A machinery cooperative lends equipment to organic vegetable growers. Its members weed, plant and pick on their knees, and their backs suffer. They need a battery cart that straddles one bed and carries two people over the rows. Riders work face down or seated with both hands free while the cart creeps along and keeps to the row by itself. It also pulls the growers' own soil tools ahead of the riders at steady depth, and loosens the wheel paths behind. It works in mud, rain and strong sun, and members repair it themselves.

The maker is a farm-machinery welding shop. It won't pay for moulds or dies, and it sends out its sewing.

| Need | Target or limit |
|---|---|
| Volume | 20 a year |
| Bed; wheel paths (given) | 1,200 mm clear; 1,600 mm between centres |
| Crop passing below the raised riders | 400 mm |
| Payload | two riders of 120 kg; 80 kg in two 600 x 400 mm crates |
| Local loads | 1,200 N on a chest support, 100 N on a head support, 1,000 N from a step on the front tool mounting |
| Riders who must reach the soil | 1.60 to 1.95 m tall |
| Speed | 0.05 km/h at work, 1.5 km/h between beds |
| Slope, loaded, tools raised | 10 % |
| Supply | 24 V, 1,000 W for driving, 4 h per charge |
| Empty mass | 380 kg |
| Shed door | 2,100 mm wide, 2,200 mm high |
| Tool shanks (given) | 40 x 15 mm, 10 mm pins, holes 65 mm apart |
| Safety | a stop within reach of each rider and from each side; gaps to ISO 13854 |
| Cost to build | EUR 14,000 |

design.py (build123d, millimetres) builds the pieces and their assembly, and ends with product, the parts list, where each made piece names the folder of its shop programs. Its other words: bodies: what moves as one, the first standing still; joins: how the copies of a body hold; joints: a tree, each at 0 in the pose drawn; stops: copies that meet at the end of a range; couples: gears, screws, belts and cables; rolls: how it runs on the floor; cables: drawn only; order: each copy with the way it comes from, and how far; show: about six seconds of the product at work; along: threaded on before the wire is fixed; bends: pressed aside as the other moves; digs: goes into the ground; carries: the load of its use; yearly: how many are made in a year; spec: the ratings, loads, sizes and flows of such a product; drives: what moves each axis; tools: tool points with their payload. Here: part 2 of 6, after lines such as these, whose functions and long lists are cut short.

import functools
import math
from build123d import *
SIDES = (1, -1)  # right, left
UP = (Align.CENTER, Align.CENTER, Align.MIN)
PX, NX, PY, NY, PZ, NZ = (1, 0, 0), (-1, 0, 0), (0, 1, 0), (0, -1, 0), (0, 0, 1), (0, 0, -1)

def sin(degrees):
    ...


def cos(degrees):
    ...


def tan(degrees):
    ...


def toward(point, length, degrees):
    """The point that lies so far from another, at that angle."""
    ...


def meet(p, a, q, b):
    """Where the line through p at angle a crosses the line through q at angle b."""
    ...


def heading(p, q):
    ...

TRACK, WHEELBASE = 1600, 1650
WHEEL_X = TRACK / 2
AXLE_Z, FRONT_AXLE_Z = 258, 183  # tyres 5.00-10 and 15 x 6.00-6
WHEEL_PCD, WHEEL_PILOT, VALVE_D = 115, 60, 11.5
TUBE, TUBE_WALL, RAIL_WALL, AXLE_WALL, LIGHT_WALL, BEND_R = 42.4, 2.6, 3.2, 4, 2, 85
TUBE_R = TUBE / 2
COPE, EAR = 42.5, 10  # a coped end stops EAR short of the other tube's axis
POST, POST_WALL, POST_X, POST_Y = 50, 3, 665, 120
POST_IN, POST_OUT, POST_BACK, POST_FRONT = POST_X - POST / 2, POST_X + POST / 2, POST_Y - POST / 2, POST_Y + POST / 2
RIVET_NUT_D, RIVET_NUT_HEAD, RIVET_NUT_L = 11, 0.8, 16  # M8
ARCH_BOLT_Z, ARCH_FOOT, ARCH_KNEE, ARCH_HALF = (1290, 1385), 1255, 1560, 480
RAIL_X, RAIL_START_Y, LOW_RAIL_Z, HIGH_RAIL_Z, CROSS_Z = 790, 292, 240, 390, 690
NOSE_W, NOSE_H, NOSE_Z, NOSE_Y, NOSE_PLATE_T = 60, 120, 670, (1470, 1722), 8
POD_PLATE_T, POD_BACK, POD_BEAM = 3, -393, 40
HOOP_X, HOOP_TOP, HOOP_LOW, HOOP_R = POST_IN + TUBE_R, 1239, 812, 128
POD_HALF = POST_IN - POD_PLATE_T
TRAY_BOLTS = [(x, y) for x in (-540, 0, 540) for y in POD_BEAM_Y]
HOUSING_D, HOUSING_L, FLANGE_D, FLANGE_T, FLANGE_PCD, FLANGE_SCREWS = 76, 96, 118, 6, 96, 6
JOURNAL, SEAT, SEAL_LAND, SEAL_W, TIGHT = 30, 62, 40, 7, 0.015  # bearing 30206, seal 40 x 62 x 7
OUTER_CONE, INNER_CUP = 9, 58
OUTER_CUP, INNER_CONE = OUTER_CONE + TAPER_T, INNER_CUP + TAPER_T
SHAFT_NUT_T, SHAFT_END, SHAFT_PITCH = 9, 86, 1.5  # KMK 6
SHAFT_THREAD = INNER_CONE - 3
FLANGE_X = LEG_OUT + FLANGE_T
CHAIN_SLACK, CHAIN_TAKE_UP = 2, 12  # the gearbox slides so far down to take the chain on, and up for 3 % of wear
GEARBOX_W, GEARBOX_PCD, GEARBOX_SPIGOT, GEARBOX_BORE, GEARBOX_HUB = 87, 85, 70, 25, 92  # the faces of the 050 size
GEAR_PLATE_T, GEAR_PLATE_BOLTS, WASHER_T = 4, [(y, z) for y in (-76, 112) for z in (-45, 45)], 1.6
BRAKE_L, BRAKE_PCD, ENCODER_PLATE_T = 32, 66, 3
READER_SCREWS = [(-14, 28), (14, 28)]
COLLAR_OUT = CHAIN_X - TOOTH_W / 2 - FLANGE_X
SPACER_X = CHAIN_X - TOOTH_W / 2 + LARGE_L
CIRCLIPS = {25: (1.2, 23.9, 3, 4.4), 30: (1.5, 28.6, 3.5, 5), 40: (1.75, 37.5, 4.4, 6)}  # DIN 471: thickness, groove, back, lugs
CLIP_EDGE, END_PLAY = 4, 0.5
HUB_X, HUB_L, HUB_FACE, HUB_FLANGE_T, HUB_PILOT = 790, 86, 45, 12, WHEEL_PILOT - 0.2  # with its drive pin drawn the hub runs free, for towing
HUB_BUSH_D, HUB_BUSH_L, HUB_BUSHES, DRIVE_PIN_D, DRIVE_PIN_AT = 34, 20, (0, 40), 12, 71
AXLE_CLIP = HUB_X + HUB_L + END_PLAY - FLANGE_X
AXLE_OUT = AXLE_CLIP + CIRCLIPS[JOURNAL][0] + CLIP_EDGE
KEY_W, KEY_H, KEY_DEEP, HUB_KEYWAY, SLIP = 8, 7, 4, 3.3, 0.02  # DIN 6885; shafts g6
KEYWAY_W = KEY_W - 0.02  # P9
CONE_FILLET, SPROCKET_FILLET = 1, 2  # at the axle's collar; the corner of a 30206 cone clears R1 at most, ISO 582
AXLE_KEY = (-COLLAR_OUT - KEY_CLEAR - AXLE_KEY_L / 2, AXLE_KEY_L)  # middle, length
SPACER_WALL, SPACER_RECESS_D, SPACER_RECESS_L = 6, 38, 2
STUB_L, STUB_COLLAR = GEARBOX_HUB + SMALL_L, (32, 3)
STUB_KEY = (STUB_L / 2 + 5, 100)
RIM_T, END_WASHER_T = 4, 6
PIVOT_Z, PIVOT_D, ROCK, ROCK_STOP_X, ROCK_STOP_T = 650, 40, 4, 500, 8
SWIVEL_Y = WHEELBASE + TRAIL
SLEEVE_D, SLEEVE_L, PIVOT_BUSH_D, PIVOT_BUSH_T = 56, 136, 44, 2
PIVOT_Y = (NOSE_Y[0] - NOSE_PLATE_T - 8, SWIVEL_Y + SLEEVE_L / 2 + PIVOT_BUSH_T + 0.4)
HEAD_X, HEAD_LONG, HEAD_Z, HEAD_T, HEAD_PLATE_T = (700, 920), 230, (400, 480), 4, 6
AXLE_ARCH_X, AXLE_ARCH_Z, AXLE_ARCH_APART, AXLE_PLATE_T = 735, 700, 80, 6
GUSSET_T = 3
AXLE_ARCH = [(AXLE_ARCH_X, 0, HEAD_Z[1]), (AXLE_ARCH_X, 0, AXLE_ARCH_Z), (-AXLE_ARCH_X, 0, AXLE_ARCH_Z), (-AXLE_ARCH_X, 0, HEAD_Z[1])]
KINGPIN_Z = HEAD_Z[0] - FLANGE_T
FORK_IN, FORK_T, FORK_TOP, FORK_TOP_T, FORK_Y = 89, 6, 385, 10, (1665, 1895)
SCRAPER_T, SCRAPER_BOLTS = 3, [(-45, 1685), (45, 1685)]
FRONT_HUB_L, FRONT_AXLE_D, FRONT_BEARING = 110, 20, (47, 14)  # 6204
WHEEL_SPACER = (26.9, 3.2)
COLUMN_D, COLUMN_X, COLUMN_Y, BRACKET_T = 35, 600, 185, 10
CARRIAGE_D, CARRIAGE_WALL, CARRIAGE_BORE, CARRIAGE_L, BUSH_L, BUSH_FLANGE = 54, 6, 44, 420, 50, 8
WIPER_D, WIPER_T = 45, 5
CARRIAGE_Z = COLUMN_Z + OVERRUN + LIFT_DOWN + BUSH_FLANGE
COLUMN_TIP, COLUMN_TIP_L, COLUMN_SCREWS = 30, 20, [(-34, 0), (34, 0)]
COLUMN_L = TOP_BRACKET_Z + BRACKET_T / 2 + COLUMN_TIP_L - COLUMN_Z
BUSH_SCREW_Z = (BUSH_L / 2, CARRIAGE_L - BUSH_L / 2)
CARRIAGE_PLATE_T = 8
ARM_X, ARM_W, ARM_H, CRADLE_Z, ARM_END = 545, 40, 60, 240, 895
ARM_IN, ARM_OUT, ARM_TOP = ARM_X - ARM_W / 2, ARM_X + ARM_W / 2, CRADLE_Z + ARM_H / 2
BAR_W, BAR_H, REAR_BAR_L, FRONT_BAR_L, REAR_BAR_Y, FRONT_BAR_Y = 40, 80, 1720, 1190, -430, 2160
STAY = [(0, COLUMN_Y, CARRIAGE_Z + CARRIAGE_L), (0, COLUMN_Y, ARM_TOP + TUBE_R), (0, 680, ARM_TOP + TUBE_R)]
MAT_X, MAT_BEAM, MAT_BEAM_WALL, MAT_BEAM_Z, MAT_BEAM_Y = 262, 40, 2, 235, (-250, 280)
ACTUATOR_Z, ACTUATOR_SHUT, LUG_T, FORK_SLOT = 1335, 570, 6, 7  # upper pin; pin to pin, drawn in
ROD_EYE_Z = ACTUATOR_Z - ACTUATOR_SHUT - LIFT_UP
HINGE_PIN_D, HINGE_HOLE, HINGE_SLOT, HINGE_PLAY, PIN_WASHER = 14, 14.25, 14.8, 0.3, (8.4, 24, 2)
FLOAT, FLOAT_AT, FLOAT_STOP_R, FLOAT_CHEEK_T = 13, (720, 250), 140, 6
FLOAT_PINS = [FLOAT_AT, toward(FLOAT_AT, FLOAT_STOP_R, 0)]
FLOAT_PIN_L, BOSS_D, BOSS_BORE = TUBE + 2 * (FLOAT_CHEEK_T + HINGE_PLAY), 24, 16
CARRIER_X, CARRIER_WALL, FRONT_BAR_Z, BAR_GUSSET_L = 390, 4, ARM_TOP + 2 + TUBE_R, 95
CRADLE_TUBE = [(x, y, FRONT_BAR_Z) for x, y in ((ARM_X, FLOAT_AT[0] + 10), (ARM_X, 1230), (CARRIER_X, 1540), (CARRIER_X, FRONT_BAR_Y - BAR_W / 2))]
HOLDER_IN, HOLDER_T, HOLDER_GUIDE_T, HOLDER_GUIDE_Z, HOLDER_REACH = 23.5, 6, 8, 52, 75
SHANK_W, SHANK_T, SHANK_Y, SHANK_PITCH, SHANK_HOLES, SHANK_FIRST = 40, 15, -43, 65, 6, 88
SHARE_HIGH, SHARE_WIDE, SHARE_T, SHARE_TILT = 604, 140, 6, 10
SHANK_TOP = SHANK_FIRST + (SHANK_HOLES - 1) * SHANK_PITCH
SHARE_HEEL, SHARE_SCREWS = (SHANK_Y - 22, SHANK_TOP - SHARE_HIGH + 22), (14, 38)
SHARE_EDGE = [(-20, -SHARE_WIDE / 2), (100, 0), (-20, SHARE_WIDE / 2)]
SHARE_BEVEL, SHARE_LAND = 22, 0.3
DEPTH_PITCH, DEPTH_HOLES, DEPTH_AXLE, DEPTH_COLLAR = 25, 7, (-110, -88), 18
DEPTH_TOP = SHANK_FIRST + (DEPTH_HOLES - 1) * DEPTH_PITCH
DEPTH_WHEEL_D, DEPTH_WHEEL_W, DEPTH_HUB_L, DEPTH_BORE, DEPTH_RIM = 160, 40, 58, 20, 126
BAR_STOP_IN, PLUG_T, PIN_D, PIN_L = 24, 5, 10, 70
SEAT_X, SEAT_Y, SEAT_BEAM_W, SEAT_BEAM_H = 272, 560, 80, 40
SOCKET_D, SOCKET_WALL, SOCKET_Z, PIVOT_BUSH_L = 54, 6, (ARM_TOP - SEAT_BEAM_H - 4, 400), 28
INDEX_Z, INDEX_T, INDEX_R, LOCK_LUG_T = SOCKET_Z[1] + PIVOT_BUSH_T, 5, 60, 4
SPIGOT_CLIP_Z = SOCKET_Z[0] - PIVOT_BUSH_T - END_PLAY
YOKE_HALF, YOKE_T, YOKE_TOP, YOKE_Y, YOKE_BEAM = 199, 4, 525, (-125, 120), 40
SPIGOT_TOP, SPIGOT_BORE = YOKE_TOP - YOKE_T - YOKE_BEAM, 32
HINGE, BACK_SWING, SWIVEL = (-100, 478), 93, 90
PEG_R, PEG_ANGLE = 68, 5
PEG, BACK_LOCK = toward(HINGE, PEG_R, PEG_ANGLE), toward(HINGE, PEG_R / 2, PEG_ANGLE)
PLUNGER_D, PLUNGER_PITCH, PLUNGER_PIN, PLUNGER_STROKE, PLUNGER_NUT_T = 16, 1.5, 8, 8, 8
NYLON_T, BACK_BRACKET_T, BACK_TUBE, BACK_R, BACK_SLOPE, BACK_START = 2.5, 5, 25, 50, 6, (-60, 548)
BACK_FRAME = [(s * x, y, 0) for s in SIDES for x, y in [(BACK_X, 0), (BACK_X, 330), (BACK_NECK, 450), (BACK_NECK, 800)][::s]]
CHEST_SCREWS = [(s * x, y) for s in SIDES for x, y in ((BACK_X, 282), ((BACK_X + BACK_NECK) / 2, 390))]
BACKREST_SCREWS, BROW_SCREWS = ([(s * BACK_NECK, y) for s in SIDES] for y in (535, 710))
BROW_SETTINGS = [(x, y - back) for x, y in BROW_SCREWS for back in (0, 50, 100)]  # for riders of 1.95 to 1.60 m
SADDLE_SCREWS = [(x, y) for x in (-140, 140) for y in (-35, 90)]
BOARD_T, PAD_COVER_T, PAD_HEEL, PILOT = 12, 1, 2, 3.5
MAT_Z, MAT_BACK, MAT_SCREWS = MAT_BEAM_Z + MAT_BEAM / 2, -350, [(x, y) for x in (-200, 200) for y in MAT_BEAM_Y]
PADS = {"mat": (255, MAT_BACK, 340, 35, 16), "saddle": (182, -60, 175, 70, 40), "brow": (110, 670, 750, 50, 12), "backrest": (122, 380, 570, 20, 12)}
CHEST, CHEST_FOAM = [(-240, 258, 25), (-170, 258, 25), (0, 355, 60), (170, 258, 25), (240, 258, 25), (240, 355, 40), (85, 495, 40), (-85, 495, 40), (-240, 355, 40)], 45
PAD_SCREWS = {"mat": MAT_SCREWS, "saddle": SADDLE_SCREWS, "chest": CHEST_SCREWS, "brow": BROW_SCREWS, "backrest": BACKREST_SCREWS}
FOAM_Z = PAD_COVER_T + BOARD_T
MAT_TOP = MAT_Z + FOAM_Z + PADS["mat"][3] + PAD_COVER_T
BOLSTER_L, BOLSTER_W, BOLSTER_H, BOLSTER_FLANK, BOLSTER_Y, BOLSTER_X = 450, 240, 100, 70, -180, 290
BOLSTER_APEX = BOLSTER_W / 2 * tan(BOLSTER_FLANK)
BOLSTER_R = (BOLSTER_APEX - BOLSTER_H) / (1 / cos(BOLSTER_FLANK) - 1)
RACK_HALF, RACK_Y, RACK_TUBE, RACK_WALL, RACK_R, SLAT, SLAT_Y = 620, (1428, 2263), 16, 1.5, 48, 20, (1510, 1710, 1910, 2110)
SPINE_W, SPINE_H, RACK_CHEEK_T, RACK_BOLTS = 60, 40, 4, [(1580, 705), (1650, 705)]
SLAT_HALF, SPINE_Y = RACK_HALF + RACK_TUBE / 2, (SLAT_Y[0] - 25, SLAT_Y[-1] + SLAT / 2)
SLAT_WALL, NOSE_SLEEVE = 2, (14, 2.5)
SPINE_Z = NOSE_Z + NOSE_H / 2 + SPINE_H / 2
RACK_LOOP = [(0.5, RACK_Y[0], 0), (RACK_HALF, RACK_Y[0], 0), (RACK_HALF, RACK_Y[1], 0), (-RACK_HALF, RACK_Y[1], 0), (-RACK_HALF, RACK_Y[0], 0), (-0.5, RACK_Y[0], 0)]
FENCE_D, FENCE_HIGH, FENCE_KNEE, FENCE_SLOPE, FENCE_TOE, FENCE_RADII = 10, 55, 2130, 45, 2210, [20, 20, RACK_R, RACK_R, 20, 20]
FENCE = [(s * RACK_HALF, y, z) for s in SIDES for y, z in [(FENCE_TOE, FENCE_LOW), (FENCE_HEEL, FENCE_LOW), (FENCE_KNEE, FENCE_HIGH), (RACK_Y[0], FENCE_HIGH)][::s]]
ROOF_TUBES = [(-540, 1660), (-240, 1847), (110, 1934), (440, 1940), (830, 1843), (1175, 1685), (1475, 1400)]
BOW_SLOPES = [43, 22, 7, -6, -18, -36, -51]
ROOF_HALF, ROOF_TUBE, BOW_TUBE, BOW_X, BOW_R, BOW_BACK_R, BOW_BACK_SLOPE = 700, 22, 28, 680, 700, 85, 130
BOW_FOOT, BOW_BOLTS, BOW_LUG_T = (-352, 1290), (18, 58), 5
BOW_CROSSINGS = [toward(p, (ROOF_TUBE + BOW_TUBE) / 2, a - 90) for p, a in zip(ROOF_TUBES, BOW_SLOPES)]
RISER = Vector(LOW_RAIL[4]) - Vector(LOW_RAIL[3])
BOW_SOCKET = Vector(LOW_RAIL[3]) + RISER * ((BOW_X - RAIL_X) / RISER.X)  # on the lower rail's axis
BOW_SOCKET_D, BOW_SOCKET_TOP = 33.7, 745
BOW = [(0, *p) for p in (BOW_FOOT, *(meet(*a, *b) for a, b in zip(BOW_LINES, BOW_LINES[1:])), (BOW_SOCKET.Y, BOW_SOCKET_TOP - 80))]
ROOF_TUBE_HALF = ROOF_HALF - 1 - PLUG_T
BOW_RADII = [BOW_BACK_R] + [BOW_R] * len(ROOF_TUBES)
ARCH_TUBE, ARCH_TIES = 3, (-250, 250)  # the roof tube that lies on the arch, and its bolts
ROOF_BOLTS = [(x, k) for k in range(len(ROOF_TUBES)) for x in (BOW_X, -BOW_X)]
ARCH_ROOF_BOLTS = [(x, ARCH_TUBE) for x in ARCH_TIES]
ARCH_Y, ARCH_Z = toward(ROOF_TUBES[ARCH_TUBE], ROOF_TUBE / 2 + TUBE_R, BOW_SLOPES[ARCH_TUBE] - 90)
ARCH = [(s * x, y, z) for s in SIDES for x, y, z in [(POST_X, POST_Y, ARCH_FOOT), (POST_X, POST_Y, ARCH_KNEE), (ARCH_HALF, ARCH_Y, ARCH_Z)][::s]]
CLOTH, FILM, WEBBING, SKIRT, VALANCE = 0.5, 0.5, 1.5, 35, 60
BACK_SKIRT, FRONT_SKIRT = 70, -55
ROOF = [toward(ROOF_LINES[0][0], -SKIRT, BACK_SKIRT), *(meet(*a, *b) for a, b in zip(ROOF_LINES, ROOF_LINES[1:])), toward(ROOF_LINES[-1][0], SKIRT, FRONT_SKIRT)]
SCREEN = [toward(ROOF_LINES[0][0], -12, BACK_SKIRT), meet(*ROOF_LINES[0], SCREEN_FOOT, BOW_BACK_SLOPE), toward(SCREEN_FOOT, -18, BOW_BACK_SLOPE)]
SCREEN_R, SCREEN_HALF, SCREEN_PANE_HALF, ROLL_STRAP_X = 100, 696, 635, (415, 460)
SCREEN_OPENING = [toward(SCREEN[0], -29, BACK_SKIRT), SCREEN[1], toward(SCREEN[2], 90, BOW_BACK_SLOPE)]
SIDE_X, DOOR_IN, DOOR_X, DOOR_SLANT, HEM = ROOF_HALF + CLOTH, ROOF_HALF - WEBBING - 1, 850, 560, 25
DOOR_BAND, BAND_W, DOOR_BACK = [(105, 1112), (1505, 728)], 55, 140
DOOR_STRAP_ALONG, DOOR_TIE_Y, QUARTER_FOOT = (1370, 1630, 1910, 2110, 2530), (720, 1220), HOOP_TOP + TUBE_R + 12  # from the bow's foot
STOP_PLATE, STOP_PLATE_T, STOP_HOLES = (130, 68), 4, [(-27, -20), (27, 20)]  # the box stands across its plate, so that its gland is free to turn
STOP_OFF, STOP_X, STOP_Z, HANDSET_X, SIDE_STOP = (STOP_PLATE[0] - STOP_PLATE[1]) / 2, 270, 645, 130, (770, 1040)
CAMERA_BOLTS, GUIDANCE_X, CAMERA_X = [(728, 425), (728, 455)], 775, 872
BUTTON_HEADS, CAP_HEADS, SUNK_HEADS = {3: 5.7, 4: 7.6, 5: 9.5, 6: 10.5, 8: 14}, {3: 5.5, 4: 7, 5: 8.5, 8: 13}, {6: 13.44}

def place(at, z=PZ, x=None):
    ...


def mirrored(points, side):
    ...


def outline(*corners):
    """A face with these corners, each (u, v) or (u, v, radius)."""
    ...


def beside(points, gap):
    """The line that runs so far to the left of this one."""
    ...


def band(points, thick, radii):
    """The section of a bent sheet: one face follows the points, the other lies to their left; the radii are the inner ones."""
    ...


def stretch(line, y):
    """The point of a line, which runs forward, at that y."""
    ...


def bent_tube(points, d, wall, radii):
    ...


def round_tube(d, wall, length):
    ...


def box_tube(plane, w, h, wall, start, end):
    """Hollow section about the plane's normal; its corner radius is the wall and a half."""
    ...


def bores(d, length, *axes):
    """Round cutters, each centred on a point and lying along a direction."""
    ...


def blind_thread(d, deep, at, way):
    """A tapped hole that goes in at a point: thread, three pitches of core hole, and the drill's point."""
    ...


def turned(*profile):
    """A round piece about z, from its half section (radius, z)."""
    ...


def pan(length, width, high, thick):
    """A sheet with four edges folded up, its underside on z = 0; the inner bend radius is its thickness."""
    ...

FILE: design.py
def make_pod_beam():
    with BuildPart() as beam:
        add(box_tube(Plane.YZ, POD_BEAM, POD_BEAM, 2, -POD_HALF, POD_HALF))
        add(bores(3.8, 10, *[((x, 0, POD_BEAM / 2), PZ) for x, _ in TRAY_BOLTS[::2]]), mode=Mode.SUBTRACT)
    return beam.part


def make_bow_lug():
    seat = HOOP_TOP + TUBE_R
    top = toward(BOW_FOOT, BOW_BOLTS[1] + 16, BOW_BACK_SLOPE)
    back, front = (toward(top, 14 * way, BOW_BACK_SLOPE + 90) for way in SIDES)
    with BuildPart() as lug:
        with BuildSketch(Plane.YZ):
            add(outline(meet(back, BOW_BACK_SLOPE, (0, seat), 0), (-280, seat), (-280, seat + 8), (*front, 10), (*back, 10)))
            with Locations(*[toward(BOW_FOOT, along, BOW_BACK_SLOPE) for along in BOW_BOLTS]):
                Circle(3.3, mode=Mode.SUBTRACT)
        extrude(amount=BOW_LUG_T / 2, both=True)
    return lug.part


def make_bow_socket():
    slope = math.degrees(math.asin(RISER.Z / RISER.length))
    with BuildPart() as socket:
        with Locations((0, 0, 6)):
            add(round_tube(BOW_SOCKET_D, 2.3, BOW_SOCKET_TOP - BOW_SOCKET.Z - 6))
        add(bores(COPE, 3 * TUBE, ((0, 0, 0), (cos(slope), 0, sin(slope)))), mode=Mode.SUBTRACT)
    return socket.part


def make_nose():
    with BuildPart() as nose:
        add(box_tube(Plane.ZX, NOSE_H, NOSE_W, 3, *NOSE_Y))
        add(bores(NOSE_SLEEVE[0] + 0.2, 2 * NOSE_W, *[((0, y, z - NOSE_Z), PX) for y, z in RACK_BOLTS]), mode=Mode.SUBTRACT)
    return nose.part


def make_nose_sleeve():
    return round_tube(*NOSE_SLEEVE, NOSE_W)  # the rack's bolts clamp on it; its welds are dressed flush


def make_nose_plate():
    with BuildPart() as plate:
        with BuildSketch(Plane.XZ):
            with Locations((0, NOSE_Z)):
                RectangleRounded(NOSE_W, NOSE_H, 5)
            with Locations((0, PIVOT_Z)):
                Circle(PIVOT_D / 2 + 0.1, mode=Mode.SUBTRACT)
        extrude(amount=NOSE_PLATE_T / 2, both=True)
    return plate.part


def make_pivot_pin():
    length = PIVOT_Y[1] - PIVOT_Y[0]
    with BuildPart() as pin:  # bright bar h9, welded to the inner face of the front plate before that closes the nose
        add(round_tube(PIVOT_D, 0, length))
        chamfer(pin.edges().filter_by(GeomType.CIRCLE), 1)
        add(blind_thread(12, 28, (0, 0, length), NZ), mode=Mode.SUBTRACT)
    return pin.part


def make_rock_stop():
    under = AXLE_ARCH_Z - TUBE_R - PIVOT_Z
    top = PIVOT_Z + under / cos(ROCK) - (ROCK_STOP_X + ROCK_STOP_T / 2) * tan(ROCK)  # the axle's rear tube comes down on this edge
    with BuildPart() as stop:
        with BuildSketch(Plane.YZ.offset(-ROCK_STOP_T / 2)):
            add(outline((-28, CROSS_Z - 4), (-28, top - 24, 20), (80, top - 24, 8), (80, top, 3), (28, top, 6), (28, CROSS_Z - 4)))
            with Locations((0, CROSS_Z)):
                Circle(COPE / 2, mode=Mode.SUBTRACT)
        extrude(amount=ROCK_STOP_T)
    return stop.part


def make_stop_plate():
    with BuildPart() as plate:
        with BuildSketch():
            RectangleRounded(*STOP_PLATE, 5)
            with Locations(*[(STOP_OFF - y, x) for x, y in STOP_HOLES]):
                Circle(2, mode=Mode.SUBTRACT)
        extrude(amount=-STOP_PLATE_T)
    return plate.part


def make_arch():
    slope = BOW_SLOPES[ARCH_TUBE]
    with BuildPart() as arch:
        add(bent_tube(ARCH, TUBE, LIGHT_WALL, HOOP_R))
        add(bores(RIVET_NUT_D, 12, *[((s * (POST_X + TUBE_R), POST_Y, z), PX) for s in SIDES for z in ARCH_BOLT_Z]), mode=Mode.SUBTRACT)
        add(bores(6.6, 2 * TUBE, *[((x, ARCH_Y, ARCH_Z), (0, -sin(slope), cos(slope))) for x in ARCH_TIES]), mode=Mode.SUBTRACT)
    return arch.part


# Bearing cartridge and drive


def make_bearing_housing():
    r, seat = HOUSING_D / 2, (SEAT - TIGHT) / 2
    with BuildPart() as housing:  # seats 62 M7
        add(turned((seat + 1, 0), (FLANGE_D / 2 - 0.5, 0), (FLANGE_D / 2, 0.5), (FLANGE_D / 2, FLANGE_T), (r, FLANGE_T), (r, HOUSING_L - 1), (r - 1, HOUSING_L), (seat + 1, HOUSING_L),
                   (seat, HOUSING_L - 1), (seat, INNER_CUP), (seat - 3, INNER_CUP), (seat - 3, OUTER_CUP), (seat, OUTER_CUP), (seat, 1)))
        with Locations(place((0, 0, 0), NZ, PX)):
            with PolarLocations(FLANGE_PCD / 2, FLANGE_SCREWS):
                CounterSinkHole(3.3, SUNK_HEADS[6] / 2, FLANGE_T, 90)
    return housing.part


def cartridge_end():
    """Seal land, journal 30 m6 and thread M30 x 1.5, which axle and kingpin share."""
    r, seat = JOURNAL / 2, (JOURNAL + TIGHT) / 2
    return [(SEAL_LAND / 2, OUTER_CONE - 1.5), (SEAL_LAND / 2 - 1, OUTER_CONE), (seat, OUTER_CONE), (seat, SHAFT_THREAD - 1), (r, SHAFT_THREAD), (r, SHAFT_END - 1.2), (r - 1.2, SHAFT_END), (0, SHAFT_END)]


def clip_groove(d, z):
    """The groove of a circlip, from z up."""
    thick, groove, *_ = CIRCLIPS[d]
    return round_tube(d + 2, (d + 2 - groove) / 2, thick + 0.1).moved(Pos(0, 0, z))


def make_axle():
    r, (middle, length) = (JOURNAL - SLIP) / 2, AXLE_KEY
    with BuildPart() as axle:  # from bar 42CrMo4+QT, about 30 HRC as sold
        add(turned((0, -AXLE_OUT), (r - 1, -AXLE_OUT), (r, 1 - AXLE_OUT), (r, -COLLAR_OUT), (SEAL_LAND / 2, -COLLAR_OUT), *cartridge_end()))
        for z, radius in ((OUTER_CONE, CONE_FILLET), (-COLLAR_OUT, SPROCKET_FILLET)):
            shoulder = axle.faces().filter_by(Plane.XY).sort_by_distance((0, 0, z))[0]
            fillet(shoulder.inner_wires()[0].edges(), radius)
        with BuildSketch(Plane.YZ.offset(JOURNAL / 2 - KEY_DEEP)):
            with Locations((0, middle)):
                SlotOverall(length, KEYWAY_W, rotation=90)
        extrude(amount=KEY_H, mode=Mode.SUBTRACT)
        add(clip_groove(JOURNAL, -AXLE_CLIP - CIRCLIPS[JOURNAL][0] - 0.1), mode=Mode.SUBTRACT)
        add(bores(DRIVE_PIN_D + 0.2, 2 * JOURNAL, ((0, 0, FLANGE_X - HUB_X - DRIVE_PIN_AT), PX)), mode=Mode.SUBTRACT)
    return axle.part


def make_stub_shaft():
    r, (collar, thick), end = (GEARBOX_BORE - SLIP) / 2, STUB_COLLAR, STUB_L + CLIP_EDGE
    with BuildPart() as shaft:
        add(turned((0, -thick), (collar / 2 - 0.5, -thick), (collar / 2, 0.5 - thick), (collar / 2, 0), (r, 0), (r, end - 0.8), (r - 0.8, end), (0, end)))
        add(clip_groove(GEARBOX_BORE, STUB_L), mode=Mode.SUBTRACT)
        with BuildSketch(Plane.YZ.offset(GEARBOX_BORE / 2 - KEY_DEEP)):
            with Locations((0, STUB_KEY[0])):
                SlotOverall(STUB_KEY[1], KEYWAY_W, rotation=90)
        extrude(amount=KEY_H, mode=Mode.SUBTRACT)
    return shaft.part


def make_gear_plate():
    with BuildPart() as plate:  # from the gearbox's output
        with BuildSketch(Plane.YZ):
            add(outline((-90, -72, 8), (125, -72, 8), (125, 60, 8), (-90, 60, 8)))
            Circle(GEARBOX_SPIGOT / 2 + 0.15, mode=Mode.SUBTRACT)
            with Locations(*GEARBOX_SCREWS):
                Circle(4.25, mode=Mode.SUBTRACT)
            with Locations(*[(y, z + (CHAIN_SLACK - CHAIN_TAKE_UP) / 2) for y, z in GEAR_PLATE_BOLTS]):
                SlotCenterToCenter(CHAIN_TAKE_UP + CHAIN_SLACK, 8.6, 90, mode=Mode.SUBTRACT)
        extrude(amount=GEAR_PLATE_T / 2, both=True)
    return plate.part


def keyway(bore):
    """A hub's bore with its keyway, which points along x."""
    with BuildSketch() as way:
        Circle(bore / 2)
        Rectangle(bore / 2 + HUB_KEYWAY, KEY_W, align=(Align.MIN, Align.CENTER))
    return way.sketch


def make_hub():
    r, seat, deep, pilot = JOURNAL / 2 + 0.25, HUB_BUSH_D / 2, HUB_BUSHES[1] + HUB_BUSH_L, HUB_PILOT / 2
    with BuildPart() as hub:
        add(turned((seat + 0.5, 0), (24, 0), (25, 1), (25, HUB_FACE - HUB_FLANGE_T), (72, HUB_FACE - HUB_FLANGE_T), (72, HUB_FACE - 0.5), (71.5, HUB_FACE), (pilot, HUB_FACE), (pilot, HUB_L - 2), (pilot - 2, HUB_L),
                   (r + 0.2, HUB_L), (r, HUB_L - 0.2), (r, deep), (seat, deep), (seat, 0.5)))
        with BuildSketch():
            with PolarLocations(WHEEL_PCD / 2, 4):
                Circle(6)
        extrude(amount=HUB_L, mode=Mode.SUBTRACT)
        add(bores(DRIVE_PIN_D + 0.2, 2 * HUB_PILOT, ((0, 0, DRIVE_PIN_AT), PX)), mode=Mode.SUBTRACT)
    return hub.part


def make_hub_spacer():
    length = HUB_X - SPACER_X
    with BuildPart() as spacer:  # either end's recess goes over the tip of the sprocket's key
        add(round_tube(TUBE, SPACER_WALL, length))
        with Locations((0, 0, 0), (0, 0, length - SPACER_RECESS_L)):
            Cylinder(SPACER_RECESS_D / 2, SPACER_RECESS_L, align=UP, mode=Mode.SUBTRACT)
    return spacer.part


def make_end_washer():
    with BuildPart() as washer:
        with BuildSketch():
            Circle(24)
            Circle(6.5, mode=Mode.SUBTRACT)
        extrude(amount=END_WASHER_T)
    return washer.part


def make_encoder_plate():
    with BuildPart() as plate:
        with BuildSketch():
            Circle(40)
            Circle(11.5, mode=Mode.SUBTRACT)
            with Locations(*BRAKE_SCREWS):
                Circle(2.25, mode=Mode.SUBTRACT)
            with Locations(*READER_SCREWS):
                Circle(1.5, mode=Mode.SUBTRACT)
        extrude(amount=ENCODER_PLATE_T)
    return plate.part


# Front axle and casters


def make_axle_arch():
    return bent_tube(AXLE_ARCH, TUBE, AXLE_WALL, HOOP_R)


def make_axle_plate():
    top = AXLE_ARCH_Z + 12
    with BuildPart() as plate:
        with BuildSketch(Plane.XZ):
            add(outline((-250, top, 8), (-250, top - 26, 8), (0, PIVOT_Z - 46, 90), (250, top - 26, 8), (250, top, 8)))
            with Locations((0, PIVOT_Z)):
                Circle(SLEEVE_D / 2 + 0.15, mode=Mode.SUBTRACT)
        extrude(amount=AXLE_PLATE_T / 2, both=True)
    return plate.part


def make_pivot_sleeve():
    with BuildPart() as sleeve:  # bored through in one cut after welding
        Cylinder(SLEEVE_D / 2, SLEEVE_L, align=UP)
        Cylinder(PIVOT_BUSH_D / 2, SLEEVE_L, align=UP, mode=Mode.SUBTRACT)
        chamfer(sleeve.edges().filter_by(GeomType.CIRCLE), 0.5)
    return sleeve.part


def make_caster_head(side):
    """Drawn open side up, from the middle of its top."""
    middle, high = sum(HEAD_X) / 2, HEAD_Z[1] - HEAD_Z[0] - HEAD_PLATE_T
    with BuildPart() as head:
        add(pan(HEAD_X[1] - HEAD_X[0], HEAD_LONG, high, HEAD_T))
        add(bores(HOUSING_D + 1, 4 * HEAD_T, ((side * (middle - WHEEL_X), 0, 0), PZ)), mode=Mode.SUBTRACT)
        add(bores(10, 4 * HEAD_T, *[((side * (middle - AXLE_ARCH_X), s * AXLE_ARCH_APART / 2, 0), PZ) for s in SIDES]), mode=Mode.SUBTRACT)  # vents
        if side > 0:
            add(bores(6.6, 4 * HEAD_T, *[((middle - x, HEAD_LONG / 2, HEAD_Z[1] - z), PY) for x, z in CAMERA_BOLTS]), mode=Mode.SUBTRACT)
    return head.part


def make_head_plate():
    with BuildPart() as plate:
        with BuildSketch():
            with Locations((sum(HEAD_X) / 2 - WHEEL_X, 0)):
                RectangleRounded(HEAD_X[1] - HEAD_X[0], HEAD_LONG, 4)
            Circle(HOUSING_D / 2 + 0.2, mode=Mode.SUBTRACT)
            with PolarLocations(FLANGE_PCD / 2, FLANGE_SCREWS):
                Circle(3, mode=Mode.SUBTRACT)
        extrude(amount=HEAD_PLATE_T)
    return plate.part


def make_head_gusset():
    with BuildPart() as gusset:
        with BuildSketch(Plane.YZ):
            add(outline((-100, 0), (100, 0), (72, 82, 8), (-72, 82, 8)))
            with Locations((0, 36)):
                SlotOverall(96, 26, mode=Mode.SUBTRACT)
        extrude(amount=GUSSET_T / 2, both=True)
    return gusset.part


def make_kingpin():
    seat = FORK_TOP - KINGPIN_Z
    foot, r = seat - FORK_TOP_T - 6, JOURNAL / 2 - 0.1
    return turned((0, foot), (r - 1, foot), (r, foot + 1), (r, seat), (SEAL_LAND / 2, seat), *cartridge_end())


def make_fork_top():
    with BuildPart() as top:
        with BuildSketch():
            with Locations((0, sum(FORK_Y) / 2 - SWIVEL_Y)):
                Rectangle(2 * FORK_IN, FORK_Y[1] - FORK_Y[0])
            Circle(JOURNAL / 2 + 0.05, mode=Mode.SUBTRACT)
            with Locations(*[(x, y - SWIVEL_Y) for x, y in SCRAPER_BOLTS]):
                Circle(4, mode=Mode.SUBTRACT)
        extrude(amount=-FORK_TOP_T)
    return top.part


def make_fork_cheek():
    with BuildPart() as cheek:
        with BuildSketch(Plane.YZ):
            add(outline((FORK_Y[0], FORK_TOP, 3), (1592, 172, 12), (1648, 150, 50), (1822, 215, 12), (FORK_Y[1] + 4, FORK_TOP, 3)))
            add(outline((1705, 348, 10), (1662, 222, 10), (1790, 268, 10), (1828, 348, 10)), mode=Mode.SUBTRACT)
            with Locations((WHEELBASE, FRONT_AXLE_Z)):
                Circle(6.25, mode=Mode.SUBTRACT)
        extrude(amount=FORK_T / 2, both=True)
    return cheek.part


def make_scraper():
    with BuildPart() as scraper:
        with BuildSketch(Plane.YZ):
            add(band([(1590, 362), (1590, FORK_TOP), (1705, FORK_TOP)], SCRAPER_T, SCRAPER_T))
        extrude(amount=75, both=True)
        add(bores(9, 20, *[((x, y, FORK_TOP), PZ) for x, y in SCRAPER_BOLTS]), mode=Mode.SUBTRACT)
    return scraper.part


def make_front_axle_pin():
    with BuildPart() as pin:  # ground h6 for two bearings 6204
        add(round_tube(FRONT_AXLE_D, 0, 2 * FORK_IN))
        chamfer(pin.edges().filter_by(GeomType.CIRCLE), 0.8)
        add([blind_thread(12, 22, (0, 0, 0), PZ), blind_thread(12, 22, (0, 0, 2 * FORK_IN), NZ)], mode=Mode.SUBTRACT)
    return pin.part


def make_wheel_spacer():
    return round_tube(*WHEEL_SPACER, FORK_IN - FRONT_HUB_L / 2)


def make_bearing_spacer():
    return round_tube(*WHEEL_SPACER, FRONT_HUB_L - 2 * FRONT_BEARING[1])


# Lift cradle


def make_column():
    r, tip, shoulder = COLUMN_D / 2, COLUMN_TIP / 2 - 0.1, COLUMN_L - COLUMN_TIP_L
    with BuildPart() as column:  # hard-chromed shaft
        add(turned((0, 0), (r - 1.5, 0), (r, 3), (r, shoulder - 1), (r - 1, shoulder), (tip, shoulder), (tip, COLUMN_L - 1), (tip - 1, COLUMN_L), (0, COLUMN_L)))
        add(blind_thread(12, 24, (0, 0, 0), PZ), mode=Mode.SUBTRACT)
    return column.part


def make_lift_bush():
    bore, seat = COLUMN_D / 2 + 0.15, CARRIAGE_BORE / 2 + 0.045
    with BuildPart() as bush:
        add(turned((WIPER_D / 2 + 0.3, -BUSH_FLANGE), (CARRIAGE_D / 2 - 1, -BUSH_FLANGE), (CARRIAGE_D / 2 - 1, 0), (seat, 0), (seat, BUSH_L - 1), (seat - 1, BUSH_L), (bore + 0.5, BUSH_L), (bore, BUSH_L - 1),
                   (bore, WIPER_T - BUSH_FLANGE), (WIPER_D / 2, WIPER_T - BUSH_FLANGE), (WIPER_D / 2, 0.3 - BUSH_FLANGE)))
        add(bores(5.5, 14, ((0, seat, BUSH_L / 2), PY)), mode=Mode.SUBTRACT)  # a screw keeps it in when frost takes its press fit away
    return bush.part


def bushed_tube(d, wall, length, deep):
    """A tube with a seat for a bush in each end; the seats are bored after welding."""
    r, bore, seat = d / 2, d / 2 - wall, CARRIAGE_BORE / 2
    end = [(bore, deep), (seat, deep), (seat, 0.5), (seat + 0.5, 0), (r - 0.5, 0), (r, 0.5)]
    return turned(*end, *[(x, length - z) for x, z in end[::-1]])


def make_carriage_tube():
    with BuildPart() as tube:
        add(bushed_tube(CARRIAGE_D, CARRIAGE_WALL, CARRIAGE_L, BUSH_L + 2))
        add(bores(5, 14, *[((0, CARRIAGE_D / 2, z), PY) for z in BUSH_SCREW_Z]), mode=Mode.SUBTRACT)
    return tube.part


def make_carriage_plate():
    low, top = CRADLE_Z - ARM_H / 2 + 6, CARRIAGE_Z + CARRIAGE_L - 10
    with BuildPart() as plate:
        with BuildSketch(Plane.YZ):
            add(outline((POST_FRONT + 3, low, 6), (400, low, 6), (400, 300, 20), (235, 400, 80), (222, top, 10), (POST_FRONT + 3, top, 10)))
        extrude(amount=CARRIAGE_PLATE_T / 2, both=True)
    return plate.part


def make_arm():
    with BuildPart() as arm:
        add(box_tube(Plane.ZX, ARM_H, ARM_W, 2, REAR_BAR_Y + BAR_W / 2, ARM_END))
        add(bores(BOSS_D + 0.25, 2 * ARM_W, *[((0, y, z - CRADLE_Z), PX) for y, z in FLOAT_PINS]), mode=Mode.SUBTRACT)
    return arm.part


def make_arm_boss():
    return round_tube(BOSS_D, (BOSS_D - BOSS_BORE) / 2, ARM_W)  # its welds are dressed flush and it is reamed after them


def make_stay():
    return bent_tube(STAY, TUBE, TUBE_WALL, BEND_R)


def make_mat_beam():
    with BuildPart() as beam:
        add(box_tube(Plane.YZ, MAT_BEAM, MAT_BEAM, MAT_BEAM_WALL, -ARM_IN, ARM_IN))
        for d, z in ((5.5, MAT_BEAM / 2), (12, -MAT_BEAM / 2)):  # the screws' heads pass the lower wall
            add(bores(d, 10, *[((s * MAT_X + x, 0, z), PZ) for s in SIDES for x, _ in MAT_SCREWS[::2]]), mode=Mode.SUBTRACT)
    return beam.part


def make_seat_beam():
    with BuildPart() as beam:
        add(box_tube(Plane.YZ, SEAT_BEAM_W, SEAT_BEAM_H, 2, -ARM_IN, ARM_IN))
        add(bores(SOCKET_D + 0.5, 2 * SEAT_BEAM_H, *[((s * SEAT_X, 0, 0), PZ) for s in SIDES]), mode=Mode.SUBTRACT)
    return beam.part


def make_toolbar(length):
    with BuildPart() as bar:
        add(box_tube(Plane.YZ, BAR_W, BAR_H, 2, -length / 2, length / 2))
        add(bores(3.4, 10, *[((s * (length / 2 - BAR_STOP_IN), 0, BAR_H / 2), PZ) for s in SIDES]), mode=Mode.SUBTRACT)  # end stops
    return bar.part


def make_cradle_tube(side):
    return bent_tube(mirrored(CRADLE_TUBE, side), TUBE, CARRIER_WALL, BEND_R)


def stop_slot(radius, start, swing):
    """An arc about the origin, in whose ends a hinge pin stops."""
    short = math.degrees((HINGE_SLOT - HINGE_PIN_D) / 2 / radius)
    with BuildSketch() as slot:
        SlotArc(Edge.make_three_point_arc(*[toward((0, 0), radius, start - turn) for turn in (short, swing / 2, swing - short)]), HINGE_SLOT)
    return slot.sketch


def make_float_cheek():
    top = FRONT_BAR_Z - FLOAT_AT[1] + 7
    with BuildPart() as cheek:  # from the hinge
        with BuildSketch(Plane.YZ):
            add(outline((-20, -20, 18), (100, -20, 20), (120, -50, 12), (162, -50, 16), (166, 22, 20), (240, top - 16, 5), (240, top, 5), (10, top, 10), (-20, 14, 10)))
            Circle(HINGE_HOLE / 2, mode=Mode.SUBTRACT)
            add(stop_slot(FLOAT_STOP_R, 0, FLOAT), mode=Mode.SUBTRACT)
            add(outline((34, -2, 8), (104, -2, 8), (104, 24, 8), (34, 24, 8)), mode=Mode.SUBTRACT)
        extrude(amount=FLOAT_CHEEK_T / 2, both=True)
    return cheek.part


def make_hinge_pin(length):
    with BuildPart() as pin:  # bright bar h9
        add(round_tube(HINGE_PIN_D, 0, length))
        chamfer(pin.edges().filter_by(GeomType.CIRCLE), 0.5)
        add([blind_thread(8, 13, (0, 0, 0), PZ), blind_thread(8, 13, (0, 0, length), NZ)], mode=Mode.SUBTRACT)
    return pin.part


def make_bar_gusset():
    with BuildPart() as gusset:
        with BuildSketch(Plane.YZ):
            add(outline((0, -ARM_H / 2), (0, ARM_H / 2), (-BAR_GUSSET_L, 14, 4), (-BAR_GUSSET_L, -14, 4)))
        extrude(amount=GUSSET_T / 2, both=True)
    return gusset.part


def make_rod_lug():
    with BuildPart() as lug:
        with BuildSketch(Plane.XZ):
            add(outline((-15, ARM_TOP), (15, ARM_TOP), (15, ROD_EYE_Z + 10, 9), (-15, ROD_EYE_Z + 10, 9)))
            with Locations((0, ROD_EYE_Z)):
                Circle(5.15, mode=Mode.SUBTRACT)
        extrude(amount=LUG_T / 2, both=True)
    return lug.part


def make_seat_socket():
    return bushed_tube(SOCKET_D, SOCKET_WALL, SOCKET_Z[1] - SOCKET_Z[0], PIVOT_BUSH_L + 2)  # open below, so it drains


def make_lock_lug():
    with BuildPart() as lug:
        with BuildSketch():
            add(outline((-36, -36, 34), (36, -36, 34), (36, 20, 30), (18, INDEX_R + 17, 14), (-18, INDEX_R + 17, 14), (-36, 20, 30)))
            Circle(SOCKET_D / 2 + 0.2, mode=Mode.SUBTRACT)
            with Locations((0, INDEX_R)):
                Circle(PLUNGER_D / 2 + 0.25, mode=Mode.SUBTRACT)
        extrude(amount=LOCK_LUG_T)
    return lug.part


# Tool holders and shares


def make_holder_cheek():
    y, z, lip = BAR_W / 2 + 0.6, BAR_H / 2, ARM_H / 2 + 2
    with BuildPart() as cheek:
        with BuildSketch(Plane.YZ):
            add(outline((-HOLDER_REACH, -77, 14), (42, -77, 14), (42, -lip, 3), (y, -lip), (y, -z), (-y, -z), (-y, z + 1.2), (y, z + 1.2), (y, lip), (42, lip, 3), (42, 77, 14), (-HOLDER_REACH, 77, 14),
                        (-HOLDER_REACH, 42, 6), (8 - HOLDER_REACH, 32, 6), (8 - HOLDER_REACH, -32, 6), (-HOLDER_REACH, -42, 6)))
            with Locations((SHANK_Y, 0)):
                Circle(5.25, mode=Mode.SUBTRACT)
        extrude(amount=HOLDER_T / 2, both=True)
    return cheek.part


def make_holder_guide():
    with BuildPart() as guide:
        with BuildSketch():
            with Locations((0, 2 - HOLDER_REACH)):
                Rectangle(2 * HOLDER_IN, HOLDER_REACH + 14, align=UP[1:])
            with Locations((0, SHANK_Y)):
                Rectangle(SHANK_T + 1, SHANK_W + 1, mode=Mode.SUBTRACT)
            Circle(4, mode=Mode.SUBTRACT)
        extrude(amount=HOLDER_GUIDE_T / 2, both=True)
    return guide.part


def make_holder_fork():
    slot, back = SHANK_T / 2 + 0.5, SHANK_Y + SHANK_W / 2 + 0.5
    with BuildPart() as fork:  # the soil presses the shank into it; a tool that is let down out of the upper guide leaves by its open side
        with BuildSketch():
            half = [(HOLDER_IN, 16), (HOLDER_IN, 2 - HOLDER_REACH), (slot + 2, 2 - HOLDER_REACH), (slot, 6 - HOLDER_REACH), (slot, back)]
            add(outline(*half, *[(-x, y) for x, y in half[::-1]]))
        extrude(amount=HOLDER_GUIDE_T / 2, both=True)
    return fork.part


def make_depth_leg():
    back, front, (y, z) = SHANK_Y + SHANK_W / 2, SHANK_Y - SHANK_W / 2, DEPTH_AXLE
    with BuildPart() as leg:
        with BuildSketch(Plane.YZ):
            add(outline((front, DEPTH_TOP, 6), (front, z + 18, 8), (y - 18, z + 18, 16), (y - 18, z - 18, 16), (back, z - 18, 30), (back, DEPTH_TOP, 6)))
            with Locations(*[(SHANK_Y, k * DEPTH_PITCH) for k in range(DEPTH_HOLES)]):
                Circle(5.25, mode=Mode.SUBTRACT)
            with Locations(DEPTH_AXLE):
                Circle(6.5, mode=Mode.SUBTRACT)
        extrude(amount=SHANK_T / 2, both=True)
    return leg.part


def make_depth_axle():
    r, end = DEPTH_BORE / 2 - 0.1, DEPTH_COLLAR + DEPTH_HUB_L + END_PLAY
    with BuildPart() as axle:
        add(turned((0, 0), (14.5, 0), (15, 0.5), (15, DEPTH_COLLAR), (r, DEPTH_COLLAR), (r, end - 0.8), (r - 0.8, end), (0, end)))
        add([blind_thread(12, 19, (0, 0, 0), PZ), blind_thread(8, 13, (0, 0, end), NZ)], mode=Mode.SUBTRACT)
    return axle.part

def share_seat():
    """The share's top face under the shank's foot: x toward the point, z up."""
    return Plane(origin=(0, *SHARE_HEEL), x_dir=(0, -cos(SHARE_TILT), -sin(SHARE_TILT)), z_dir=(0, -sin(SHARE_TILT), cos(SHARE_TILT)))


def make_shank():
    knee, toe = SHARE_HEEL[1] + 85, toward(SHARE_HEEL, -52, SHARE_TILT)
    back, front = SHANK_Y + SHANK_W / 2, SHANK_Y - SHANK_W / 2
    with BuildPart() as shank:
        with BuildSketch(Plane.YZ):
            add(outline((front, SHANK_TOP, 6), (front, knee + 8, 20), toward(toe, 26, 90 + SHARE_TILT), toe, SHARE_HEEL, (back, knee - 8, 30), (back, SHANK_TOP, 6)))
            with Locations(*[(SHANK_Y, k * SHANK_PITCH) for k in range(SHANK_HOLES)]):
                Circle(5.25, mode=Mode.SUBTRACT)
        extrude(amount=SHANK_T / 2, both=True)
        add([blind_thread(6, 13, share_seat().from_local_coords((x, 0, 0)), share_seat().z_dir) for x in SHARE_SCREWS], mode=Mode.SUBTRACT)
    return shank.part


def make_share():
    with BuildPart() as share:
        with BuildSketch(Plane.XY.offset(-SHARE_T)):
            add(outline(*SHARE_EDGE, (-38, SHARE_WIDE / 2 - 14), (-4, 0, 15), (-38, 14 - SHARE_WIDE / 2)))
        extrude(amount=SHARE_T)
        for p, q in zip(SHARE_EDGE, SHARE_EDGE[1:]):
            out = heading(p, q) - 90
            split(bisect_by=Plane(origin=(*p, SHARE_LAND - SHARE_T), z_dir=(cos(out) * sin(SHARE_BEVEL), sin(out) * sin(SHARE_BEVEL), cos(SHARE_BEVEL))), keep=Keep.BOTTOM)
        with Locations(*[place((x, 0, -SHARE_T), NZ) for x in SHARE_SCREWS]):
            CounterSinkHole(3.3, SUNK_HEADS[6] / 2, SHARE_T, 90)
    return share.part


# Seats


def make_yoke():
    with BuildPart() as yoke:
        with BuildSketch(Plane.XZ.offset(-YOKE_Y[0])):
            add(band([(YOKE_HALF, HINGE[1] - 26), (YOKE_HALF, YOKE_TOP), (-YOKE_HALF, YOKE_TOP), (-YOKE_HALF, HINGE[1] - 26)], YOKE_T, YOKE_T))
        extrude(amount=YOKE_Y[0] - YOKE_Y[1])
        add(bores(HINGE_HOLE, 3 * YOKE_HALF, ((0, *HINGE), PX), ((0, *PEG), PX)), mode=Mode.SUBTRACT)
        add(bores(PLUNGER_D + 0.5, 4 * YOKE_T, ((YOKE_HALF, *BACK_LOCK), PX)), mode=Mode.SUBTRACT)
        with BuildSketch(Plane.XY.offset(YOKE_TOP)):
            with Locations(*SADDLE_SCREWS):
                Circle(2.75)
            with Locations((0, 68), (0, -72)):
                RectangleRounded(220, 64, 20)
        extrude(amount=-YOKE_T, mode=Mode.SUBTRACT)
    return yoke.part


def make_yoke_beam():
    return box_tube(Plane.YZ, YOKE_BEAM, YOKE_BEAM, 2, 2 * YOKE_T + 2 - YOKE_HALF, YOKE_HALF - 2 * YOKE_T - 2)


def make_seat_spigot():
    r, bore, groove = PIVOT_D / 2, SPIGOT_BORE / 2, SPIGOT_CLIP_Z - CIRCLIPS[PIVOT_D][0] - 0.1
    foot = groove - CLIP_EDGE - 1
    with BuildPart() as spigot:  # precision tube h9
        add(turned((bore, foot), (r - 1, foot), (r, foot + 1), (r, SPIGOT_TOP), (bore, SPIGOT_TOP)))
        add(clip_groove(PIVOT_D, groove), mode=Mode.SUBTRACT)
    return spigot.part


def make_index_disc():
    with BuildPart() as disc:  # it bears on the upper bush's flange, and locks at each quarter turn
        with BuildSketch():
            Circle(INDEX_R + 14)
            Circle(PIVOT_D / 2 + 0.1, mode=Mode.SUBTRACT)
            with PolarLocations(INDEX_R, 4):
                SlotOverall(PLUNGER_PIN + 4, PLUNGER_PIN + 0.3, mode=Mode.SUBTRACT)
        extrude(amount=INDEX_T)
    return disc.part


def make_back_bracket():
    """From the hinge. The ends of the arc are the back's two stops: level, and upright past centre. A plunger locks it at either."""
    start = (BACK_START[0] - HINGE[0], BACK_START[1] - HINGE[1] + 6)
    with BuildPart() as bracket:
        with BuildSketch(Plane.YZ):
            add(outline((*toward(start, -4, BACK_SLOPE), 6), (-26, 15, 20), (-22, -88, 12), (38, -88, 70), (88, -42, 70), (98, 0, 20), (245, 74, 6), (*toward(start, 206, BACK_SLOPE), 6)))
            Circle(HINGE_HOLE / 2, mode=Mode.SUBTRACT)
            add(stop_slot(PEG_R, PEG_ANGLE, BACK_SWING), mode=Mode.SUBTRACT)
            with Locations(*[toward((0, 0), PEG_R / 2, PEG_ANGLE - swing) for swing in (0, BACK_SWING)]):
                Circle((PLUNGER_PIN + 1) / 2, mode=Mode.SUBTRACT)
            add(outline((108, 26, 5), (200, 70, 4), (108, 62, 5)), mode=Mode.SUBTRACT)
            add(outline((30, 32, 5), (90, 32, 5), (90, 60, 5), (46, 56, 5)), mode=Mode.SUBTRACT)
        extrude(amount=BACK_BRACKET_T / 2, both=True)
    return bracket.part


def make_back_frame():
    with BuildPart() as frame:
        add(bent_tube(BACK_FRAME, BACK_TUBE, LIGHT_WALL, BACK_R))
        add(bores(5.5, 2 * BACK_TUBE, *[((x, y, 0), PZ) for x, y in CHEST_SCREWS + BACKREST_SCREWS + BROW_SETTINGS]), mode=Mode.SUBTRACT)
    return frame.part


def pad_section(kind):
    """The inside of a cover, seen from its end: corners (y, z, radius)."""
    if kind == "bolster":
        return [(-BOLSTER_W / 2, PAD_COVER_T, 6), (BOLSTER_W / 2, PAD_COVER_T, 6), (0, PAD_COVER_T + BOLSTER_APEX, BOLSTER_R)]
    _, back, front, foam, edge = PADS[kind]
    return [(back, PAD_COVER_T, PAD_HEEL), (front, PAD_COVER_T, PAD_HEEL), (front, FOAM_Z + foam, edge), (back, FOAM_Z + foam, edge)]


def pad_half(kind):
    return BOLSTER_L / 2 if kind == "bolster" else PADS[kind][0]


def foam_section(kind):
    """The band knife cuts flats, which the cover pulls round; drawn as cut."""
    if kind == "bolster":
        middle = (0, PAD_COVER_T + BOLSTER_H - BOLSTER_R)
        half = [(BOLSTER_W / 2 - 8, PAD_COVER_T), *[toward(middle, BOLSTER_R, angle) for angle in (40, 74)]]
        return half + [(-y, z) for y, z in half[::-1]]
    _, back, front, foam, edge = PADS[kind]
    top = FOAM_Z + foam
    return [(back, FOAM_Z), (front, FOAM_Z), (front, top - edge), (front - edge, top), (back + edge, top), (back, top - edge)]


def make_pad_board(kind):
    with BuildPart() as board:
        with BuildSketch(Plane.XY.offset(PAD_COVER_T)):
            if kind == "chest":
                add(outline(*CHEST))
            else:
                half, back, front, *_ = PADS[kind]
                with Locations((0, (back + front) / 2)):
                    RectangleRounded(2 * half, front - back - 2 * PAD_HEEL, 5)
            with Locations(*PAD_SCREWS[kind]):
                Circle(PILOT / 2, mode=Mode.SUBTRACT)
        extrude(amount=BOARD_T)
    return board.part


def make_pad_foam(kind):
    with BuildPart() as foam:
        with BuildSketch(Plane.YZ):
            add(outline(*foam_section(kind)))
        extrude(amount=pad_half(kind), both=True)
    return foam.part


def make_pad_cover(kind):
    """One flat panel goes round the pad; its seam lies underneath."""
    section = pad_section(kind)
    with BuildPart() as cover:
        with BuildSketch(Plane.YZ):
            add(outline(*section))
            offset(amount=PAD_COVER_T)
            add(outline(*section), mode=Mode.SUBTRACT)
            with Locations(((2 * section[0][0] + section[1][0]) / 3, 0)):
                Rectangle(1, 4 * PAD_COVER_T, mode=Mode.SUBTRACT)
        extrude(amount=pad_half(kind), both=True)
        if kind in PAD_SCREWS:
            add(bores(5.5, 4 * PAD_COVER_T, *[((x, y, 0), PZ) for x, y in PAD_SCREWS[kind]]), mode=Mode.SUBTRACT)
    return cover.part


def make_pad_side(kind):
    with BuildPart() as side:
        with BuildSketch(Plane.YZ):
            add(outline(*pad_section(kind)))
            offset(amount=PAD_COVER_T)
        extrude(amount=PAD_COVER_T / 2, both=True)
    return side.part


def make_chest_foam():
    with BuildPart() as foam:
        with BuildSketch(Plane.XY.offset(FOAM_Z)):
            add(outline(*CHEST))
        extrude(amount=CHEST_FOAM)
    return foam.part


def make_chest_panel(screws=()):
    with BuildPart() as cloth:
        with BuildSketch():
            add(outline(*CHEST))
            offset(amount=PAD_COVER_T)
            for at in screws:
                with Locations(at):
                    Circle(2.75, mode=Mode.SUBTRACT)
        extrude(amount=PAD_COVER_T)
    return cloth.part


def make_chest_border():
    with BuildPart() as border:
        with BuildSketch(Plane.XY.offset(PAD_COVER_T)):
            add(outline(*CHEST))
            offset(amount=PAD_COVER_T)
            add(outline(*CHEST), mode=Mode.SUBTRACT)
            with Locations((0, max(y for _, y, _ in CHEST))):  # seam
                Rectangle(1, 4 * PAD_COVER_T, mode=Mode.SUBTRACT)
        extrude(amount=BOARD_T + CHEST_FOAM)
    return border.part


def make_bolster_strap():
    back = MAT_BACK - PAD_COVER_T
    with BuildPart() as strap:
        with BuildSketch(Plane.YZ):
            add(band([(back, MAT_Z + 5), (back, MAT_TOP), (BOLSTER_Y + BOLSTER_W / 2 - 10, MAT_TOP)], WEBBING, PADS["mat"][4] + PAD_COVER_T))
        extrude(amount=25, both=True)
    return strap.part


# Front rack


def make_rack_spine():
    return box_tube(Plane.ZX, SPINE_H, SPINE_W, 2, *SPINE_Y)


def make_rack_cheek():
    low, top = RACK_BOLTS[0][1] - 16, SPINE_Z + 12
    with BuildPart() as cheek:
        with BuildSketch(Plane.YZ):
            add(outline((1558, low, 8), (1672, low, 8), (1672, top - 26, 6), (1900, top - 14, 4), (1900, top, 4), (1495, top, 4), (1495, top - 22, 4), (1558, top - 34, 6)))
            with Locations(*RACK_BOLTS):
                Circle(4.5, mode=Mode.SUBTRACT)
        extrude(amount=RACK_CHEEK_T / 2, both=True)
    return cheek.part


def make_rack_slat():
    return box_tube(Plane.YZ, SLAT, SLAT, SLAT_WALL, -SLAT_HALF, SLAT_HALF)


def make_rack_loop():
    return bent_tube(RACK_LOOP, RACK_TUBE, RACK_WALL, RACK_R)


def make_rack_fence():
    return bent_tube(FENCE, FENCE_D, 0, FENCE_RADII)


def make_fence_post():
    return round_tube(FENCE_D, 0, FENCE_HIGH - (FENCE_D + RACK_TUBE) / 2)


def make_fence_bar():
    return round_tube(FENCE_D, 0, 2 * RACK_HALF - FENCE_D)  # it keeps the crates out of the tools' bay


# Canopy and textiles


def make_bow():
    with BuildPart() as bow:
        add(bent_tube(BOW, BOW_TUBE, LIGHT_WALL, BOW_RADII))
        add(bores(6.6, 2 * BOW_TUBE, *[((0, *p), (0, -sin(a), cos(a))) for p, a in zip(BOW_CROSSINGS, BOW_SLOPES)]), mode=Mode.SUBTRACT)
        add(bores(6.6, 2 * BOW_TUBE, *[((0, *toward(BOW_FOOT, along, BOW_BACK_SLOPE)), PX) for along in BOW_BOLTS]), mode=Mode.SUBTRACT)
    return bow.part


def make_roof_tube(ties=()):
    with BuildPart() as tube:
        with BuildSketch(Plane.YZ):
            Circle(ROOF_TUBE / 2)
            Circle(ROOF_TUBE / 2 - LIGHT_WALL, mode=Mode.SUBTRACT)
        extrude(amount=ROOF_TUBE_HALF, both=True)
        add(bores(6.6, 2 * ROOF_TUBE, *[((x, 0, 0), PZ) for x in (BOW_X, -BOW_X, *ties)]), mode=Mode.SUBTRACT)
    return tube.part


def on_roof(x, k, high):
    """A point on the axis of a roof bolt, so high over its roof tube's middle, and the way up there."""
    return (x, *toward(ROOF_TUBES[k], high, BOW_SLOPES[k] + 90)), (0, -sin(BOW_SLOPES[k]), cos(BOW_SLOPES[k]))


def make_roof():
    with BuildPart() as roof:
        with BuildSketch(Plane.YZ):
            add(band(ROOF, CLOTH, ROOF_TUBE / 2))
        extrude(amount=ROOF_HALF, both=True)
        add(bores(6.6, 8, *[on_roof(x, k, ROOF_TUBE / 2) for x, k in ROOF_BOLTS + ARCH_ROOF_BOLTS]), mode=Mode.SUBTRACT)
    return roof.part


def panel(thick, *corners):
    """A flat panel in the cart's side view."""
    with BuildPart() as cloth:
        with BuildSketch(Plane.YZ):
            add(outline(*corners))
        extrude(amount=thick / 2, both=True)
    return cloth.part


def under_roof(drop, start, end):
    """The roof's edge from one y to another, so much lower."""
    edge = beside(ROOF, -drop)
    return [stretch(edge, start), *[p for p in edge if start < p[0] < end], stretch(edge, end)]


def make_valance():
    return panel(CLOTH, *beside(ROOF[1:-1], CLOTH), *beside(ROOF[1:-1], -VALANCE)[::-1])


def make_quarter_window():
    return panel(FILM, *under_roof(VALANCE - 20, -515, DOOR_BACK), (DOOR_BACK, QUARTER_FOOT), (BOW_FOOT[0] - 5, QUARTER_FOOT), (-530, 1570))


def make_window_tape():
    foot, top = (-120, QUARTER_FOOT + HEM), stretch(beside(ROOF, 20 - VALANCE), -30)
    return panel(CLOTH, foot, (foot[0] + 25, foot[1]), stretch(beside(ROOF, 20 - VALANCE), top[0] + 25), top)


def make_window_hem():
    return panel(CLOTH, (BOW_FOOT[0] - 5, QUARTER_FOOT), (DOOR_BACK, QUARTER_FOOT), (DOOR_BACK, QUARTER_FOOT + HEM), (BOW_FOOT[0] - 19, QUARTER_FOOT + HEM))


def make_rear_screen():
    with BuildPart() as screen:
        with BuildSketch(Plane.YZ):
            add(band(SCREEN, CLOTH, SCREEN_R))
        extrude(amount=SCREEN_HALF, both=True)
        with BuildSketch(Plane.YZ):
            add(outline(*beside(SCREEN_OPENING, 30), *beside(SCREEN_OPENING, -30)[::-1]))
        extrude(amount=SCREEN_PANE_HALF, both=True, mode=Mode.SUBTRACT)
    return screen.part


def make_rear_pane():
    line = beside([toward(SCREEN[0], -8, BACK_SKIRT), SCREEN[1], toward(SCREEN[2], 60, BOW_BACK_SLOPE)], CLOTH)
    with BuildPart() as pane:
        with BuildSketch(Plane.YZ):
            add(band(line, FILM, SCREEN_R - FILM))
        extrude(amount=SCREEN_PANE_HALF + 15, both=True)
    return pane.part
